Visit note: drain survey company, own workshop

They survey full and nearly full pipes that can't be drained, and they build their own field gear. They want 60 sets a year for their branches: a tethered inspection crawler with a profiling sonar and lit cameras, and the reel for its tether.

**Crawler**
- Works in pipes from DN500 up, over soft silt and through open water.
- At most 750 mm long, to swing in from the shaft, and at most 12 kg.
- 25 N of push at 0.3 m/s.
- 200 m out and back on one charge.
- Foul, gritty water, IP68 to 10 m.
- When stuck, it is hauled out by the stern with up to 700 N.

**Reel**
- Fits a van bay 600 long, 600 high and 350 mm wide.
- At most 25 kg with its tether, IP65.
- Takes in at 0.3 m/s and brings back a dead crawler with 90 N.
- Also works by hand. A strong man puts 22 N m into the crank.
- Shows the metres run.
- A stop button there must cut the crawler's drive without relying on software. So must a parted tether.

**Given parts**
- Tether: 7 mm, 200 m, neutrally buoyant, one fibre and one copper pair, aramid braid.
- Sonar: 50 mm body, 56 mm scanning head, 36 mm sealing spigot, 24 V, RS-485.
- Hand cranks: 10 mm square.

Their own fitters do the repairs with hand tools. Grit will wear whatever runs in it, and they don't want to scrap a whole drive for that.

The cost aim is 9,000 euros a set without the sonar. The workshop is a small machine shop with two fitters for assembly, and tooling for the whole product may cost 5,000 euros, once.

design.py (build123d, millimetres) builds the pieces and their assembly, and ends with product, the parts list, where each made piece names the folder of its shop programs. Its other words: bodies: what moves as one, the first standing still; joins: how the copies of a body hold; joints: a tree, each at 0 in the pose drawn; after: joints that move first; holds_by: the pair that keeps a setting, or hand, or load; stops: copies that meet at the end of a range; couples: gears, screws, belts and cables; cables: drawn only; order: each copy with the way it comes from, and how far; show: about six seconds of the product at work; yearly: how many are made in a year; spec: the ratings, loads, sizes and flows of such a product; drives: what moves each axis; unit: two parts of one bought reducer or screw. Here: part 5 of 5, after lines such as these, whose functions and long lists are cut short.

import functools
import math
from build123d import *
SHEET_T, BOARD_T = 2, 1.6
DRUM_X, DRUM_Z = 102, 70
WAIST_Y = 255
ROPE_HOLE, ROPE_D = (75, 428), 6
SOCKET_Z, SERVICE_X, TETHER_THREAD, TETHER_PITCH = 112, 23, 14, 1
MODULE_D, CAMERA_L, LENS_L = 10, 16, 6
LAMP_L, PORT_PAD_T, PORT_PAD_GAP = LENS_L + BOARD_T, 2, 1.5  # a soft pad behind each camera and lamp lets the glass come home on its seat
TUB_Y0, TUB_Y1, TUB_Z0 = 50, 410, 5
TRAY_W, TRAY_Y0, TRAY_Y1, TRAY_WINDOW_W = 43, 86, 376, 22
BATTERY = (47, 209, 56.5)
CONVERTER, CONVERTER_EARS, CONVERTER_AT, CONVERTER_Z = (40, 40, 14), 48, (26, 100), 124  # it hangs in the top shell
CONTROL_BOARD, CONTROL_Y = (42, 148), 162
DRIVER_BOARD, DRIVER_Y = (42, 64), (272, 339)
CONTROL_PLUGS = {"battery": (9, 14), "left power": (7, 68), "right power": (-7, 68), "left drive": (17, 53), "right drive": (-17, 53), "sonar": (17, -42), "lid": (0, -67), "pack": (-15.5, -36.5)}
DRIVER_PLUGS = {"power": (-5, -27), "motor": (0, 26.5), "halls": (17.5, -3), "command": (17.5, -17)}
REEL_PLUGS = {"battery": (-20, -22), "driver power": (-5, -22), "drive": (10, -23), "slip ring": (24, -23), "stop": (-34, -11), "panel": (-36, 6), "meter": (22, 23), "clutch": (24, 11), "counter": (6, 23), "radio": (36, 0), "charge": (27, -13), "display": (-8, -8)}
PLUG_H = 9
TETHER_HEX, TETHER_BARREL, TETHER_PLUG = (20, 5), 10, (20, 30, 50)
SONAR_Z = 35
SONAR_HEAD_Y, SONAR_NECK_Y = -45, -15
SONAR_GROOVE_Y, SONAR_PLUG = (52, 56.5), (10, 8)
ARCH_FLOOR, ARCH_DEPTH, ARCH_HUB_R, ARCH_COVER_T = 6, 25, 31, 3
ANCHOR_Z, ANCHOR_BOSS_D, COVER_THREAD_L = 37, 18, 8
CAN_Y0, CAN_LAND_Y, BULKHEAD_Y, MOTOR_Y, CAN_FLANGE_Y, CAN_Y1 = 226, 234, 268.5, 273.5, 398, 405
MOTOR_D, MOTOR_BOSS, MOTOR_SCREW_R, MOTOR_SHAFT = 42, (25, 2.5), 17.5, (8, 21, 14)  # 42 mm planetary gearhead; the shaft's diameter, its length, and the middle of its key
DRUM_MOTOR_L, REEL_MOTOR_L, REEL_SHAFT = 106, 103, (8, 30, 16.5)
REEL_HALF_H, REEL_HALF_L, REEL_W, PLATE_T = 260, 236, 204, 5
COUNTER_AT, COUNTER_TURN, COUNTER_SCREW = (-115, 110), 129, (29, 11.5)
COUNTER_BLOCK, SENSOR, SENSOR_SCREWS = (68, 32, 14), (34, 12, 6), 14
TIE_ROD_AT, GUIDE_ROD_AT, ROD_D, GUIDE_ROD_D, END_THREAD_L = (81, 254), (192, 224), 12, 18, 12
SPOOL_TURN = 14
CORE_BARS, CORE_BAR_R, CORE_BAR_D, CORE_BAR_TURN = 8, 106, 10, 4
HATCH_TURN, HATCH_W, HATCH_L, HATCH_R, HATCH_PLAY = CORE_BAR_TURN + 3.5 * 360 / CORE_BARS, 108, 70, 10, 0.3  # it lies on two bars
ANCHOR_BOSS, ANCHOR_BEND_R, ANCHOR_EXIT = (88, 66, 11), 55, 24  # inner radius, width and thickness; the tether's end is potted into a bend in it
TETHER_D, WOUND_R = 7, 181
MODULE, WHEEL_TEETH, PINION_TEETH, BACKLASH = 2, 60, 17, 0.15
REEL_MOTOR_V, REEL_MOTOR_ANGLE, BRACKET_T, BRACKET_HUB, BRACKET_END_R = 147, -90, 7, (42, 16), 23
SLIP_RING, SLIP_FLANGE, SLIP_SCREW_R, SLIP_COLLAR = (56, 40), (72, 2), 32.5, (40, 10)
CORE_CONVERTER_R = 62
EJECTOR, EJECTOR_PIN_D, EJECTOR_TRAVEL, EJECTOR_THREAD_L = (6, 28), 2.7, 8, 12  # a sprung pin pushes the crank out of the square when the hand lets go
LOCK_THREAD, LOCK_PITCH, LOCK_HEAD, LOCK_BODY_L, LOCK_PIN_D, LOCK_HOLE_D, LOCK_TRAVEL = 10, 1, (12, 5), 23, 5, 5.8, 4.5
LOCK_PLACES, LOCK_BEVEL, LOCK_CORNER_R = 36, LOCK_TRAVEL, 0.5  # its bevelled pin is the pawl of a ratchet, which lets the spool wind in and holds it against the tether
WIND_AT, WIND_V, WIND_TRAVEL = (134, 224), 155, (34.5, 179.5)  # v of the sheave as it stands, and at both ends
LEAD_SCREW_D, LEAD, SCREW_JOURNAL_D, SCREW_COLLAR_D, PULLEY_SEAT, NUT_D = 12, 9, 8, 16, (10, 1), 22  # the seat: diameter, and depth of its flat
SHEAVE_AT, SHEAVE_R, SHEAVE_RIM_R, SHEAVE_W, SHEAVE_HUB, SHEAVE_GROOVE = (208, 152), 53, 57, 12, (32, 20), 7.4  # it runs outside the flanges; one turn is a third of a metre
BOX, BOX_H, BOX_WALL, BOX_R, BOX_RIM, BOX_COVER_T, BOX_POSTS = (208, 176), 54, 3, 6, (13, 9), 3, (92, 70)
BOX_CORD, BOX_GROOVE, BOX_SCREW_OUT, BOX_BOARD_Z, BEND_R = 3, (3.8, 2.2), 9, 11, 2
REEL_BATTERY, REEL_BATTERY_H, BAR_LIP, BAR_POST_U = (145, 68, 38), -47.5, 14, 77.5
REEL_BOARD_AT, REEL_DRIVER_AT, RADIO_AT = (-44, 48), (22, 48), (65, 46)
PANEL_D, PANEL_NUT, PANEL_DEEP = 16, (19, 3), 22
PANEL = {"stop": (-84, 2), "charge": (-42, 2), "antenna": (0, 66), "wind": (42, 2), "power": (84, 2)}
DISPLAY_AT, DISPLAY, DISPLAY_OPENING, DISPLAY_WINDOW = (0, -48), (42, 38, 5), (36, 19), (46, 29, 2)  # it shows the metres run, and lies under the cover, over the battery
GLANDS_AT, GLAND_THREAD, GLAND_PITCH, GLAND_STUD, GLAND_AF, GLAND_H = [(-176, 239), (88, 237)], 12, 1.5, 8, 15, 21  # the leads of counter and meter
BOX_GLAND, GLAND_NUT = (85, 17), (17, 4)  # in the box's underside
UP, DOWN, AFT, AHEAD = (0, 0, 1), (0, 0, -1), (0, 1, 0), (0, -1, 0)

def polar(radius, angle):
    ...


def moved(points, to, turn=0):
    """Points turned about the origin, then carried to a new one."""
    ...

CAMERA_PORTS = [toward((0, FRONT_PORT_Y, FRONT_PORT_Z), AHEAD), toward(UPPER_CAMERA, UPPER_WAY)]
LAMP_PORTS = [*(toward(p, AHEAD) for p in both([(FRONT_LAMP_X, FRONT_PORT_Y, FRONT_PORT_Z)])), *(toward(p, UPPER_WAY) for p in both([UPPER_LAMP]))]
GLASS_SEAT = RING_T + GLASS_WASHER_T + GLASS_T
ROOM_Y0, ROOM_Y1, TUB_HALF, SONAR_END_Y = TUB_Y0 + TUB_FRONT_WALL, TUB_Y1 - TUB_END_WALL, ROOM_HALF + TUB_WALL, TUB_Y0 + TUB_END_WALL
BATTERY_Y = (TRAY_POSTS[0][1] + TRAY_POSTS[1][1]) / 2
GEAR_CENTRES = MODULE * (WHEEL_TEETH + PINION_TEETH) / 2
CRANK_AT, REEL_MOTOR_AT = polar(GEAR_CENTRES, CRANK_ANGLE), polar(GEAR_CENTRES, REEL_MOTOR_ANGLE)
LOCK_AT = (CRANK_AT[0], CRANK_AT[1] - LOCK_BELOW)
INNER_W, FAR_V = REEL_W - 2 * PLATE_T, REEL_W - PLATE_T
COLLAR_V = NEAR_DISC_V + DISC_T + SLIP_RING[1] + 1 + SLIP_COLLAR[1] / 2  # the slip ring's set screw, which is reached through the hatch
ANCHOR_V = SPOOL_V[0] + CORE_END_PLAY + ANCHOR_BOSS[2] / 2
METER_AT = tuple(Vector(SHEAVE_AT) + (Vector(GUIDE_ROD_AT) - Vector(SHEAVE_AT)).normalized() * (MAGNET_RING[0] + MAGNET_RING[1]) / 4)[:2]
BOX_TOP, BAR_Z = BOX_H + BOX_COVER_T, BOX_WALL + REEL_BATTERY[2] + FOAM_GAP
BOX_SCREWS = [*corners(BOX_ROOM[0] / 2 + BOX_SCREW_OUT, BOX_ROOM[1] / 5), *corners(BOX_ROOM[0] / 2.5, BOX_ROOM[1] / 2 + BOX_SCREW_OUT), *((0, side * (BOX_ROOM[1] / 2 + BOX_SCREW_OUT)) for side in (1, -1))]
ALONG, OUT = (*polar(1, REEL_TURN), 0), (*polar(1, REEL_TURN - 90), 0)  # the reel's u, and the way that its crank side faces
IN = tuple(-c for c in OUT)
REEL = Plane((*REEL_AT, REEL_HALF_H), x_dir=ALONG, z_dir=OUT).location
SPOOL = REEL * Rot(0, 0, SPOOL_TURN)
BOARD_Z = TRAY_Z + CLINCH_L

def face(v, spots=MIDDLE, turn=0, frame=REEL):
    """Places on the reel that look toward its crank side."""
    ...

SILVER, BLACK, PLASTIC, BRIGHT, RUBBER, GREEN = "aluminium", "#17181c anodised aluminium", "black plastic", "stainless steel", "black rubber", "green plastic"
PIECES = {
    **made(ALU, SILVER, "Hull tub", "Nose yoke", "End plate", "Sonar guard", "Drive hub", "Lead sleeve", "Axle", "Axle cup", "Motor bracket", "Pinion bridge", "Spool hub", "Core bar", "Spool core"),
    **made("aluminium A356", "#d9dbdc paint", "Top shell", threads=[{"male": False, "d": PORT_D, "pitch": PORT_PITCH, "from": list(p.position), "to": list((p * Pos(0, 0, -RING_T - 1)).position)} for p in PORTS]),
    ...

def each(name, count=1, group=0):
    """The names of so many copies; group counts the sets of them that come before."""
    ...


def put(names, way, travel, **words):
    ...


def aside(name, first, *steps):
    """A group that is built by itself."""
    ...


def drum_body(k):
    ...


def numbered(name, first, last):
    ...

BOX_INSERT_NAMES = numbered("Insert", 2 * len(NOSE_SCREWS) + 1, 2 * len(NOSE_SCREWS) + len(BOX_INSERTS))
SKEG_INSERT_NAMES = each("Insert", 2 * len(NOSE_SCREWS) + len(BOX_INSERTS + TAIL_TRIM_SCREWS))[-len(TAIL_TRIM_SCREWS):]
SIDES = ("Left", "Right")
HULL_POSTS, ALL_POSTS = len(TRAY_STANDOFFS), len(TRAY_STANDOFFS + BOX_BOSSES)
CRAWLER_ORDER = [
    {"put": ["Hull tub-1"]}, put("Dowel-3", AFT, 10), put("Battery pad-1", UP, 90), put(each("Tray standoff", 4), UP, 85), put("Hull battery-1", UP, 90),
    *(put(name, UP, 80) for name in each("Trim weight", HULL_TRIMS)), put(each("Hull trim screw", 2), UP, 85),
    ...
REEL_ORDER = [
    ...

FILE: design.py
    aside("crank", "Crank housing-1", put("Crank bush-1", OUT, 15), put("Crank socket-1", OUT, 30), put("Crank pinion-1", IN, 15), put(["Ejector body-1", "Ejector pin-1"], IN, 40)),
    aside("crank side", "Crank plate-1", put("@crank", IN, 25), put(each("Housing screw", 4), OUT, 15), put(["Lock body-1", "Lock pin-1"], OUT, 30), put("Lock nut-1", IN, 15),
          put(["Axle cup-1", "Flange guard-1", "Counter block-1"], IN, 10), put("Handle-1", OUT, 10),
          put([*each("Cup screw", 4), *each("Guard screw", 2), *each("Counter screw", 4), *each("Handle screw", 4)], OUT, 30),
          put(["Counter sensor-1", "Gear cover-1"], IN, 20), put(each("Sensor screw", 2) + each("Gear cover screw", 2), IN, 20)),
    aside("box base", "Box base-1", put(BOX_INSERT_NAMES, IN, 55), put("Axle grommet-1", OUT, 10), put(each("Cable gland", 2, 1), DOWN, 15),
          {"put": each("Gland nut", 2), "path": [[8 * c for c in UP], [50 * c for c in IN]]}),
    aside("battery bar", "Battery bar-1", put("Battery pad-3", OUT, 15)),
    aside("box cover", "Box cover-1", put(["Stop button-1", "Power button-1", "Wind switch-1", "Reel charge socket-1", "Antenna-1", "Display window-1"], IN, 30), put([*each("Panel nut", len(PANEL)), "Display-1"], OUT, 30)),
    aside("reel", "Control plate-1", put(["Handle-2", *each("Cable gland", 2)], IN, 10), put([*each("Crossbar", 4), "Cross rod-1", "Guide rod-1", "Far guard-1", "Screw bush-1"], OUT, 10),
          put([*each("Frame screw", 10, 1), *each("Handle screw", 4, 1), *each("Guard screw", 2, 1)], IN, 20), put("@spool", OUT, 200), put(each("Axle screw", 4), IN, 15), put("@carriage", OUT, 205),
          {"put": ["Wind belt-1"], "in_place": "wound"},  # it has hung on the hub since before the axle was screwed on, and is now wound over the pulley's flange
          {"put": ["@sheave"], "path": [[6 * c for c in IN], [110 * c for c in ALONG]]}, put("Sheave pin-1", IN, 45), put("Screw block-1", OUT, 20),
          put("@crank side", OUT, 30), put(each("Frame screw", 10), OUT, 20), put("Crank clip-1", OUT, 10), put(each("Clip washer", 2), OUT, 15), put([*each("Clip bolt", 2), "Clip screw-1"], OUT, 30),
          put("@box base", IN, 10), put(each("Floor screw", 4), IN, 60), put(["Reel battery-1", "Reel board-1", "Motor driver-3", "Access point-1"], IN, 55),
          put(numbered("Board screw", HULL_POSTS + 1, ALL_POSTS), IN, 55), put("@battery bar", IN, 30), put(each("Bar screw", 2), IN, 20),
          put("Box seal-1", IN, 10), put("@box cover", IN, 30), put(each("Box screw", len(BOX_SCREWS)), IN, 15), {"put": ["Wound tether-1"], "in_place": "wound"}),
    put("@reel", IN, 100),
]


def on_reel(u, h, v, frame=REEL):
    return list(face(v, [(u, h)], frame=frame)[0].position)


def hinge(name, at, axis, **words):
    return {"name": name, "type": "hinge", "on": "hull", "moves": name, "at": at, "axis": list(axis), **words}


GEAR_RATIO = -WHEEL_TEETH / PINION_TEETH
WIND_END, WIND_HOME = (WIND_V - v for v in reversed(WIND_TRAVEL))
LOCK_TURN = (math.degrees(math.atan2(LOCK_AT[1], LOCK_AT[0])) - SPOOL_TURN) % (360 / LOCK_PLACES)  # the spool's turn that brings a hole before the pin


def lead(d, points, finish=RUBBER, body="hull"):
    """A lead that runs straight between its corners, and takes each on a radius of three diameters."""
    points = [Vector(p) for p in points]
    ways = [(b - a).normalized() for a, b in zip(points, points[1:])]
    route = [(points[0], ways[0])]
    for corner, before, after in zip(points[1:], ways, ways[1:]):
        reach = 3 * d * math.tan(math.radians(before.get_angle(after)) / 2)
        route += [(corner - before * reach, before), (corner + after * reach, after)]
    return {"d": d, "finish": finish, "through": [[body, list(p), list(way)] for p, way in [*route, (points[-1], ways[-1])]]}


def line(d, points, finish, carried=()):
    """A cable or rope that hangs freely through its points; those that are named in carried ride with the carriage."""
    ways = [((Vector(p) - Vector(a)).normalized() + (Vector(b) - Vector(p)).normalized()).normalized() for a, p, b in zip(points, points[1:], points[2:])]
    ways = [(Vector(points[1]) - Vector(points[0])).normalized(), *ways, (Vector(points[-1]) - Vector(points[-2])).normalized()]
    return {"d": d, "finish": finish, "through": [["carriage" if p in carried else "hull", list(p), list(way)] for p, way in zip(points, ways)]}


def reel_lead(d, points, finish=RUBBER, body="hull"):
    return lead(d, [on_reel(*p, SPOOL if body == "spool" else REEL) for p in points], finish, body)


def plugged(spot, level_over, top):
    """The last two corners of a lead that comes down into a socket."""
    return [(*spot, level_over), (*spot, top)]


def to_control(name, z, dx=0):
    return plugged(moved([CONTROL_PLUGS[name]], (dx, CONTROL_Y))[0], z, BOARD_Z + BOARD_T + PLUG_H)


def to_driver(k, name, z):
    return plugged(moved([DRIVER_PLUGS[name]], (0, DRIVER_Y[k]), 180)[0], z, BOARD_Z + BOARD_T + PLUG_H)


def to_box(name, v, plugs=REEL_PLUGS, middle=REEL_BOARD_AT):
    x, h = moved([plugs[name]], middle)[0]
    return plugged((-x, h), v, REEL_W + BOX_BOARD_Z + BOARD_T + PLUG_H)


def to_reel_driver(name, v):
    return to_box(name, v, DRIVER_PLUGS, REEL_DRIVER_AT)


def to_converter(dx, dy, z):
    return plugged(moved([(dx, dy)], CONVERTER_AT)[0], z, CONVERTER_Z - CONVERTER[2])


def behind(port, *depths):
    return [tuple((port * Pos(0, 0, -depth)).position) for depth in depths]


def up_into_box(side):
    """Down beside the box, round a drip loop, and up through its gland."""
    return [(side * u, h, GLAND_V) for u, h in ((124, -128), (BOX_GLAND[0], -128), (BOX_GLAND[0], -22))]


def from_panel(name, dh, v):
    x, h = PANEL[name]
    return [(-x, h + dh, v)]


RED, YELLOW, HEMP = "red rubber", "#f2dc1e plastic", "#c2a56b plastic"
BATTERY_END_Y, LAMP_BACK, CAMERA_BACK = BATTERY_Y + BATTERY[1] / 2, GLASS_SEAT + LAMP_L, GLASS_SEAT + CAMERA_L
CHANNEL_Y, SPLICE = TUB_Y1 + ARCH_DEPTH - 4, (0, 140, 120)  # the lid's leads gather into one harness here
PANEL_V, GLAND_V, RADIO_V = REEL_W + BOX_TOP - PANEL_DEEP, REEL_W + BOX_GLAND[1], REEL_W + BOX_BOARD_Z + CONVERTER[2]
DISPLAY_V = REEL_W + BOX_H - DISPLAY[2] / 2
OVER_SHEAVE = [on_reel(*moved([polar(SHEAVE_R + 0.2, angle)], SHEAVE_AT)[0], WIND_V) for angle in range(210, 55, -15)]
METER_LEAD = [on_reel(u, h, WIND_V - dv) for u, h, dv in ((METER_AT[0] - 4, METER_AT[1], 24), (184, 177, 22), (174, 190, 14), (152, 204, 11), (120, 204, 11), (103, 221, 10), (90, 234, 5))]
COIL = [on_reel(*moved([polar(ROD_D / 2 + 5, 270 - 90 * k)], TIE_ROD_AT)[0], WIND_V - 3 + 1.6 * k) for k in range(21)]  # a coiled lead round the tie rod
SLACK = [(-176, 56, 45), (-198, -4, 45), (-199, -76, 45), (-182, -136, 45), (-150, -177, 45), (-107, -213, 50), (-28, -252, 100), (40, -256, 110), (105, -251, 75), (158, -231, 45), (189, -208, 45), (219, -161, 45),
         (231, -93, 45), (226, -19, 45), (211, 48, 75), (193, 82, 138), (174, 108, WIND_V)]
SPAN = [(-427, 480, 440), (-374, 480, 396), (-314, 480, 321), (-256, 480, 256), (-187, 480, 183), (-112, 482, 123), (-62, 520, 102), (-18, 530, 108), (0, 500, SOCKET_Z), (0, 480, SOCKET_Z)]
ROPE = [(65, 424, 189), (49, 421, 222), (29, 419, 244), (9, 418, 249), (-8, 418, 238), (-24, 419, 213), (-41, 421, 180), (-60, 425, 160)]
HITCH = [(1, 111), (10, 112), (16, 120), (16, 132), (10, 144), (0, 152), (-5, 164)]  # x from the rope hole, z: out of the notch, round the shoulder and back to the rope

# Rails
#   Hull, 21.6 V, 25 A: battery, control board; the stop relay and a 10 A fuse for each motor driver, and 2 A for the rest. The hull switch turns the battery's protection on and off.
#     Each drum motor (7 A, 12 A peak): its motor driver, by a 6 mm lead of three phases, the Hall sensors and a thermistor, through can cap, rear arch and tub.
#     Sonar (0.2 A, RS-485) and four lamps (0.35 A, two strings): control board.
#     Charge socket (25.2 V, 3 A): the control board's 5 A fuse and blocking diode, then the battery's charge lead.
#   Hull, 5 V, 1 A: the control board's converter; fibre converter, and through it both cameras. 3.3 V: controller, gyroscope, pressure sensor.
#   Reel, 21.6 V, 15 A: battery, power button, reel board; a 10 A fuse, then the stop button's first contact, which cuts the motor driver and opens the clutch, so that the spool is free.
#     Reel motor (5 A, 8 A peak) and its clutch (0.3 A): the third motor driver and the reel board's clutch output, by one lead through the axle. Suppressors clamp each drive rail at 30 V.
#     Counter sensor (21.6 V), meter (5 V, A and B) and wind switch: the reel board's inputs. The motor runs, and the clutch is closed, only while the switch is held; the tilt sensor opens the clutch as soon as a foot lifts.
#     Charge socket (25.2 V, 3 A): the reel board's 5 A fuse and blocking diode, then the battery's charge lead.
#   Reel, 5 V, 1 A: the reel board's converter; access point, display, and through the slip ring the spool's fibre converter.
#   Stop loop, 21.6 V, 0.1 A: the reel's battery, power button and a fuse, the stop button's second contact, and through the slip ring and the tether's copper pair to the coil of the
#     control board's 35 A relay, which feeds both drum drivers. The coil has no other feed, so the relay drops out at the button, and when the tether's cores part or touch. There is no fan.
CABLES = [
    *(lead(6, [(side * DRUM_X, MOTOR_Y + DRUM_MOTOR_L, DRUM_Z), (side * DRUM_X, CHANNEL_Y, DRUM_Z), (side * 3.2, CHANNEL_Y, DRUM_Z), (side * 3.2, TRAY_Y1 + 5, DRUM_Z),
               (side * 9, TRAY_Y1 + 5, z), *to_driver(k, "motor", z)]) for k, side, z in ((0, 1, 122), (1, -1, 114))),
    *(lead(2, [to_driver(k, "motor", 102)[0], *to_driver(k, "halls", 102)]) for k in range(2)),
    lead(4, [*reversed(to_control("left power", 108)), *to_driver(0, "power", 108)], RED),
    lead(4, [*reversed(to_control("right power", 108)), (-10, 330, 108), *to_driver(1, "power", 108)], RED),
    lead(3, [*reversed(to_control("left drive", 114)), (14, 262, 114), *to_driver(0, "command", 114)]),
    lead(3, [*reversed(to_control("right drive", 119)), *to_driver(1, "command", 119)]),
    *(lead(3.5, [(side * 15, BATTERY_END_Y, 42), (side * 15, 386, 42), (side * 15, 386, 128), (9 + side * 2.5, 215, 128), *to_control("battery", 118, side * 2.5)], finish) for side, finish in ((1, RED), (-1, RUBBER))),
    lead(3, [(-8, BATTERY_END_Y - BATTERY[1], 55), (-8, 125, 55), (-26, 108, 55), (-36, 108, 104), *to_control("pack", 104)]),
    lead(4, [(0, SONAR_END_Y + SONAR_PLUG[1], SONAR_Z), (0, 95, SONAR_Z), (31, 130, 45), (35, 144, 107), *to_control("sonar", 107)]),
    # in the lid; the harness lies in a loop, so that the lid can stand beside the tub while its one plug is made
    lead(5, [SPLICE, (-31, 140, 120), (-31, 140, 35), (-31, 95, 35), (-31, 95, 122), *to_control("lid", 122)]),
    *(lead(3, [(side * SERVICE_X, ROOM_Y1, SOCKET_Z), (side * SERVICE_X, 385, SOCKET_Z), (side * 27, 300, 122), (side * 27, 175, 120), SPLICE]) for side in (1, -1)),
    lead(2, [(0, ROOM_Y1, SOCKET_Z), (0, 390, SOCKET_Z), (-22, 385, 124), (-22, 180, 124), SPLICE], RED),
    lead(2, [(0, ROOM_Y1, SOCKET_Z), (0, 390, SOCKET_Z), (21, 385, 120), (22, 215, 116), (40, 150, 112), *to_converter(12, 12, 103)], YELLOW),
    lead(3, [(CONVERTER_AT[0] - 14, CONVERTER_AT[1] + CONVERTER[1] / 2, 117), (CONVERTER_AT[0] - 14, 134, 117), SPLICE]),
    lead(3, [*behind(CAMERA_PORTS[0], CAMERA_BACK, 48), (CONVERTER_AT[0] - CONVERTER[0] / 2, 88, 114)]),
    lead(3, [*behind(CAMERA_PORTS[1], CAMERA_BACK, 40), (14, 190, 114), (18, 135, 114), (18, CONVERTER_AT[1] + CONVERTER[1] / 2, 114)]),
    *(lead(2, [*behind(port, LAMP_BACK, 30), (-10 + 3 * side, 72, 116), (-10 + 3 * side, 125, 116), SPLICE], RED) for port, side in zip(LAMP_PORTS[:2], (1, -1))),
    *(lead(2, [*behind(port, LAMP_BACK, 32), (side * 12, 160, 118), SPLICE], RED) for port, side in zip(LAMP_PORTS[2:], (1, -1))),
    # in the reel
    reel_lead(6, [(MOTOR_D / 2, -GEAR_CENTRES, 72), (48, -GEAR_CENTRES, 72), (48, -2.7, 116), (0, -2.7, 116), (0, -2.7, 245), *to_reel_driver("motor", 245)]),
    reel_lead(2, [to_reel_driver("motor", 233)[0], *to_reel_driver("halls", 233)]),
    reel_lead(2, [to_reel_driver("motor", 233)[0], *to_box("clutch", 233)]),
    reel_lead(4, [(16.5, 3.4, COLLAR_V + SLIP_COLLAR[1] / 2), (16.5, 3.4, 112), (0, 3.4, 128), (0, 3.4, 241), *to_box("slip ring", 241)]),
    reel_lead(3, [(-26, 10, 36), (CONVERTER[0] / 2 - CORE_CONVERTER_R, 10, 36)], body="spool"),
    reel_lead(3, [(-66, CONVERTER[1] / 2, ANCHOR_V), (-66, 36, ANCHOR_V), (*polar(ANCHOR_BOSS[0], HATCH_TURN - 14), ANCHOR_V)], YELLOW, "spool"),
    line(3, [*METER_LEAD, *COIL, *(on_reel(*GLANDS_AT[1], v) for v in (191, FAR_V, REEL_W + GLAND_H))], RUBBER, METER_LEAD),
    reel_lead(3, [(*GLANDS_AT[1], REEL_W + GLAND_H), (*GLANDS_AT[1], 236), (124, 140, GLAND_V), *up_into_box(1), (66, 10, 228), (66, 60, 243), *to_box("meter", 243)]),

    reel_lead(3, [(*moved([(SENSOR[0] / 2, 0)], COUNTER_AT, COUNTER_TURN)[0], 22), (*moved([(60, 0)], COUNTER_AT, COUNTER_TURN)[0], 22), (GLANDS_AT[0][0], 225, 10), (GLANDS_AT[0][0], 225, 160), (*GLANDS_AT[0], 188),  # it leaves room for the strap round the crossbar
                  (*GLANDS_AT[0], 236), (-124, 140, GLAND_V), *up_into_box(-1), (-94, 22, 230), (-40, 26, 251), *to_box("counter", 251)]),
    reel_lead(4, [(-56, REEL_BATTERY_H + REEL_BATTERY[1] / 2, 220), (-56, 2, 220), *from_panel("power", 0, 220), *from_panel("power", 0, PANEL_V)], RED),
    reel_lead(4, [*from_panel("power", 7, 244), *from_panel("power", 26, 244), *to_box("battery", 244)], RED),
    reel_lead(4, [*from_panel("stop", 7, 243), *to_box("stop", 243)], RED),
    reel_lead(3, [*from_panel("wind", 7, 248), *from_panel("wind", 30, 248), *to_box("panel", 248)]),
    reel_lead(3, [*from_panel("charge", 7, 246), *from_panel("charge", 20, 246), *to_box("charge", 246)]),
    reel_lead(3, [*reversed(to_box("charge", 236)), (12, REEL_BATTERY_H + REEL_BATTERY[1] / 2, 236)]),
    reel_lead(3, [(-60, 40, RADIO_V), (-60, 40, 240), *to_box("radio", 240)]),
    reel_lead(2, [(-7, PANEL["antenna"][1], 242), (-60, 58, 242), (-60, 58, RADIO_V)]),
    reel_lead(2, [(16, DISPLAY_AT[1] + DISPLAY[1] / 2, DISPLAY_V), (16, 40, DISPLAY_V), *to_box("display", DISPLAY_V)]),
    reel_lead(4, [*reversed(to_box("driver power", 239)), *to_reel_driver("power", 239)], RED),
    reel_lead(3, [*reversed(to_box("drive", 236)), *to_reel_driver("command", 236)]),
    # the tether, the line that takes its pull, and the lowering rope
    line(TETHER_D, [*(on_reel(*p) for p in SLACK), *OVER_SHEAVE, on_reel(250, 190, 153), on_reel(271, 183, 122), *SPAN, (0, TUB_Y1 + TETHER_HEX[1] + TETHER_PLUG[2], SOCKET_Z)], YELLOW, OVER_SHEAVE),
    line(3, [(0, TUB_Y1 + ARCH_DEPTH + 36, ANCHOR_Z + 4), (-1, 517, 88), SPAN[-3]], HEMP),
    line(ROPE_D, [*((ROPE_HOLE[0], ROPE_HOLE[1], z) for z in (106, 135, 145)), *ROPE, *((-ROPE_HOLE[0], ROPE_HOLE[1], z) for z in (135, 130, 106))], HEMP),
    *(line(ROPE_D + 3, [(side * (ROPE_HOLE[0] + dx), ROPE_HOLE[1], z) for dx, z in HITCH], HEMP) for side in (1, -1)),
]

product = {
    "name": "Screw-drive sonar pipe crawler with tether reel",
    "yearly": 60,
    "pieces": PIECES,
    "bodies": {
        "hull": ["Hull tub-1"],
        "left drum": drum_body(0),
        "right drum": drum_body(1),
        "sonar head": ["Sonar head-1"],
        "spool": ["Crank disc-1", "Motor disc-1", "Spool core-1", "Tether anchor-1", "Wound tether-1", "Slip ring-1", "Fibre converter-2", *each("Spool wheel", 2), "Spool hub-1", "Spool circlip-1", *each("Spool flange", 2),
                  *each("Spool bearing outer", 2), *each("Wheel screw", 6), *each("Hub screw", 6), *each("Core bar", CORE_BARS), *each("Core screw", 2 * CORE_BARS), *each("Tube screw", 2 * CORE_BARS), *each("Slip ring screw", 3),
                  *each("Converter screw", 2, 1)],
        "crank": ["Crank socket-1", "Crank pinion-1", "Ejector body-1"],
        "ejector pin": ["Ejector pin-1"],
        "reel motor": ["Reel motor shaft-1", "Motor pinion-1", "Small bearing inner-1"],
        "lead screw": ["Lead screw-1", "Screw pulley-1"],
        "carriage": ["Carriage-1", "Lead nut-1", "Nut screw-1", "Sheave pin-1", "Meter-1", "Meter nut-1", *each("Guide bush", 2), *numbered("Small bearing inner", 2, 3)],
        "sheave": ["Sheave-1", "Magnet ring-1", "Sheave circlip-1", *numbered("Small bearing outer", 2, 3)],
        "lock pin": ["Lock pin-1"],
    },
    "joins": [  # every screw in the drums, their drives and the spool is set with thread locker, and the inserts go in hot
        *([name, f"{host}-{k + 1}", "press"] for k in range(2) for piece, host in (("Drum bearing inner", "Drive shaft"), ("Drum bearing outer", "Bearing head"), ("Lip seal", "Bearing head")) for name in each(piece, 2, k)),
        *([f"{piece}-{k + 1}", f"{host}-{k + 1}", "snap"] for k in range(2) for piece, host in (("Shaft circlip", "Drive shaft"), ("Bore circlip", "Bearing head"), ("Seal circlip", "Bearing head"))),
        *(join for k in range(2) for join in ([f"V-ring-{k + 1}", f"Drive shaft-{k + 1}", "press"], [f"Coupling-{k + 1}", f"Drum motor shaft-{k + 1}", "clamp"], [f"Tail bush-{k + 1}", drum_body(k)[0], "glue"])),
        *([f"Wear sleeve-{k}", f"Motor can-{k}", "glue"] for k in (1, 2)),  # retaining compound
        ["Dowel-1", "Nose yoke-1", "press"], ["Dowel-2", "Nose yoke-1", "press"], ["Dowel-3", "Hull tub-1", "press"],
        *([name, drum_body(k)[0], "press"] for k in range(2) for name in each("Insert", 3, k)),
        *([name, f"{side} tail float-1", "press"] for k, side in enumerate(SIDES) for name in SKEG_INSERT_NAMES[k::2]),
        *([name, "Top shell-1", "glue"] for name in each("Horn foam", 2)),  # it bonds to the metal as it rises
        *([name, "Board tray-1", "press"] for name in each("Clinch standoff", HULL_POSTS)), *([name, "Box base-1", "press"] for name in BOX_INSERT_NAMES),
        ["Spool bearing outer-1", "Spool wheel-1", "press"], ["Spool bearing outer-2", "Spool hub-1", "press"], ["Spool circlip-1", "Spool hub-1", "snap"],
        ["Small bearing outer-1", "Pinion bridge-1", "press"],
        *([name, "Sheave-1", "press"] for name in numbered("Small bearing outer", 2, 3)), ["Sheave circlip-1", "Sheave-1", "snap"], ["Magnet ring-1", "Sheave-1", "glue"],
        ["Crank pinion-1", "Crank socket-1", "glue"], ["Motor pinion-1", "Reel motor shaft-1", "glue"],  # retaining compound; hexagon and key carry the torque
        ["Screw pulley-1", "Lead screw-1", "glue"],  # the flat carries the torque
        ["Crank bush-1", "Crank housing-1", "press"], ["Screw bush-1", "Control plate-1", "press"], ["Axle grommet-1", "Box base-1", "press"], *([name, "Carriage-1", "press"] for name in each("Guide bush", 2)),
        ["Battery pad-1", "Hull tub-1", "glue"], ["Battery pad-2", "Board tray-1", "glue"], ["Battery pad-3", "Battery bar-1", "glue"], ["Display-1", "Box cover-1", "glue"], ["Display window-1", "Box cover-1", "glue"],  # self-adhesive
    ],
    "joints": [
        hinge("left drum", [DRUM_X, WAIST_Y, DRUM_Z], AFT),
        hinge("right drum", [-DRUM_X, WAIST_Y, DRUM_Z], AFT),
        hinge("sonar head", [0, SONAR_NECK_Y, SONAR_Z], AFT),
        hinge("spool", on_reel(0, 0, REEL_W / 2), OUT),
        hinge("crank", on_reel(*CRANK_AT, PLATE_T), OUT),
        hinge("reel motor", on_reel(*REEL_MOTOR_AT, REEL_MOTOR_V), OUT),
        hinge("lead screw", on_reel(*WIND_AT, REEL_W), OUT),
        {"name": "level wind", "type": "slide", "on": "hull", "moves": "carriage", "at": on_reel(*GUIDE_ROD_AT, WIND_V), "axis": list(OUT), "range": [WIND_END, WIND_HOME]},
        hinge("sheave", on_reel(*SHEAVE_AT, WIND_V), OUT, on="carriage"),
        {"name": "lock", "type": "slide", "on": "hull", "moves": "lock pin", "at": on_reel(*LOCK_AT, 0), "axis": list(IN), "range": [0, LOCK_TRAVEL], "after": {"spool": LOCK_TURN}, "holds_by": ["Lock body-1", "Lock pin-1"]},
        {"name": "ejector", "type": "slide", "on": "crank", "moves": "ejector pin", "at": on_reel(*CRANK_AT, 0), "axis": list(IN), "range": [0, EJECTOR_TRAVEL], "holds_by": ["Ejector body-1", "Ejector pin-1"]},
    ],
    "stops": [
        {"joint": "level wind", "at": WIND_HOME, "between": ["Lead nut-1", "Lead screw-1"]},
        {"joint": "level wind", "at": WIND_END, "between": ["Lead nut-1", "Lead screw-1"]},
        {"joint": "lock", "at": LOCK_TRAVEL, "between": ["Lock pin-1", "Lock body-1"]},
        {"joint": "ejector", "at": EJECTOR_TRAVEL, "between": ["Ejector pin-1", "Ejector body-1"]},
    ],
    "couples": [
        {"follows": "crank", "drive": "spool", "ratio": GEAR_RATIO, "between": ["Crank pinion-1", "Spool wheel-1"]},
        {"follows": "reel motor", "drive": "spool", "ratio": GEAR_RATIO, "between": ["Motor pinion-1", "Spool wheel-2"]},
        {"follows": "lead screw", "drive": "spool", "between": ["Screw pulley-1", "Spool hub-1"], "belt": "Wind belt-1"},
        {"follows": "level wind", "drive": "lead screw", "ratio": LEAD / 360, "between": ["Lead nut-1", "Lead screw-1"], "unit": True},  # 7.25 mm for each turn of the spool, and 20 turns a layer
    ],
    "drives": [  # at 21.6 V; the drums' 720 rpm push with 36 N at rest, 29 N at 0.3 m/s and 13 N at 1 m/s, and the spool winds 0.33 m/s on its bare core
        *({"joint": f"{side} drum", "by": [f"Drum motor-{k}", f"Drum motor shaft-{k}"], "rated": 1.5, "peak": 2.7, "speed": 4320} for k, side in ((1, "left"), (2, "right"))),
        {"joint": "sonar head", "by": ["Sonar-1", "Sonar head-1"], "rated": 0.05, "peak": 0.08, "speed": 360},
        {"joint": "spool", "by": ["Reel motor-1", "Reel motor shaft-1"], "rated": 20, "peak": 30, "speed": 160},  # with its clutch open, crank and tether turn the spool either way
    ],
    "cables": CABLES,
    "order": CRAWLER_ORDER + REEL_ORDER,
    "show": [
        {"light": True, "move": {"sonar head": 360}, "seconds": 1, "steady": True},
        {"move": {"left drum": 1080, "right drum": -1080, "sonar head": 1260, "spool": 360, "sheave": -1200}, "seconds": 2.5, "steady": True},
        {"move": {"left drum": 0, "right drum": 0, "sonar head": 2160, "spool": 0, "sheave": 0}, "seconds": 2.5, "steady": True},
    ],
    "spec": {
        "grams": 32000,
        "volts": 21.6,
        "ip": 68,  # the crawler, to 10 m; the reel's box, motor and slip ring are IP65
        "loads": [{"on": "Eye bolt-1", "newtons": 700, "way": list(AFT)}, {"joint": "crank", "newton_metres": 22}],
    },
}
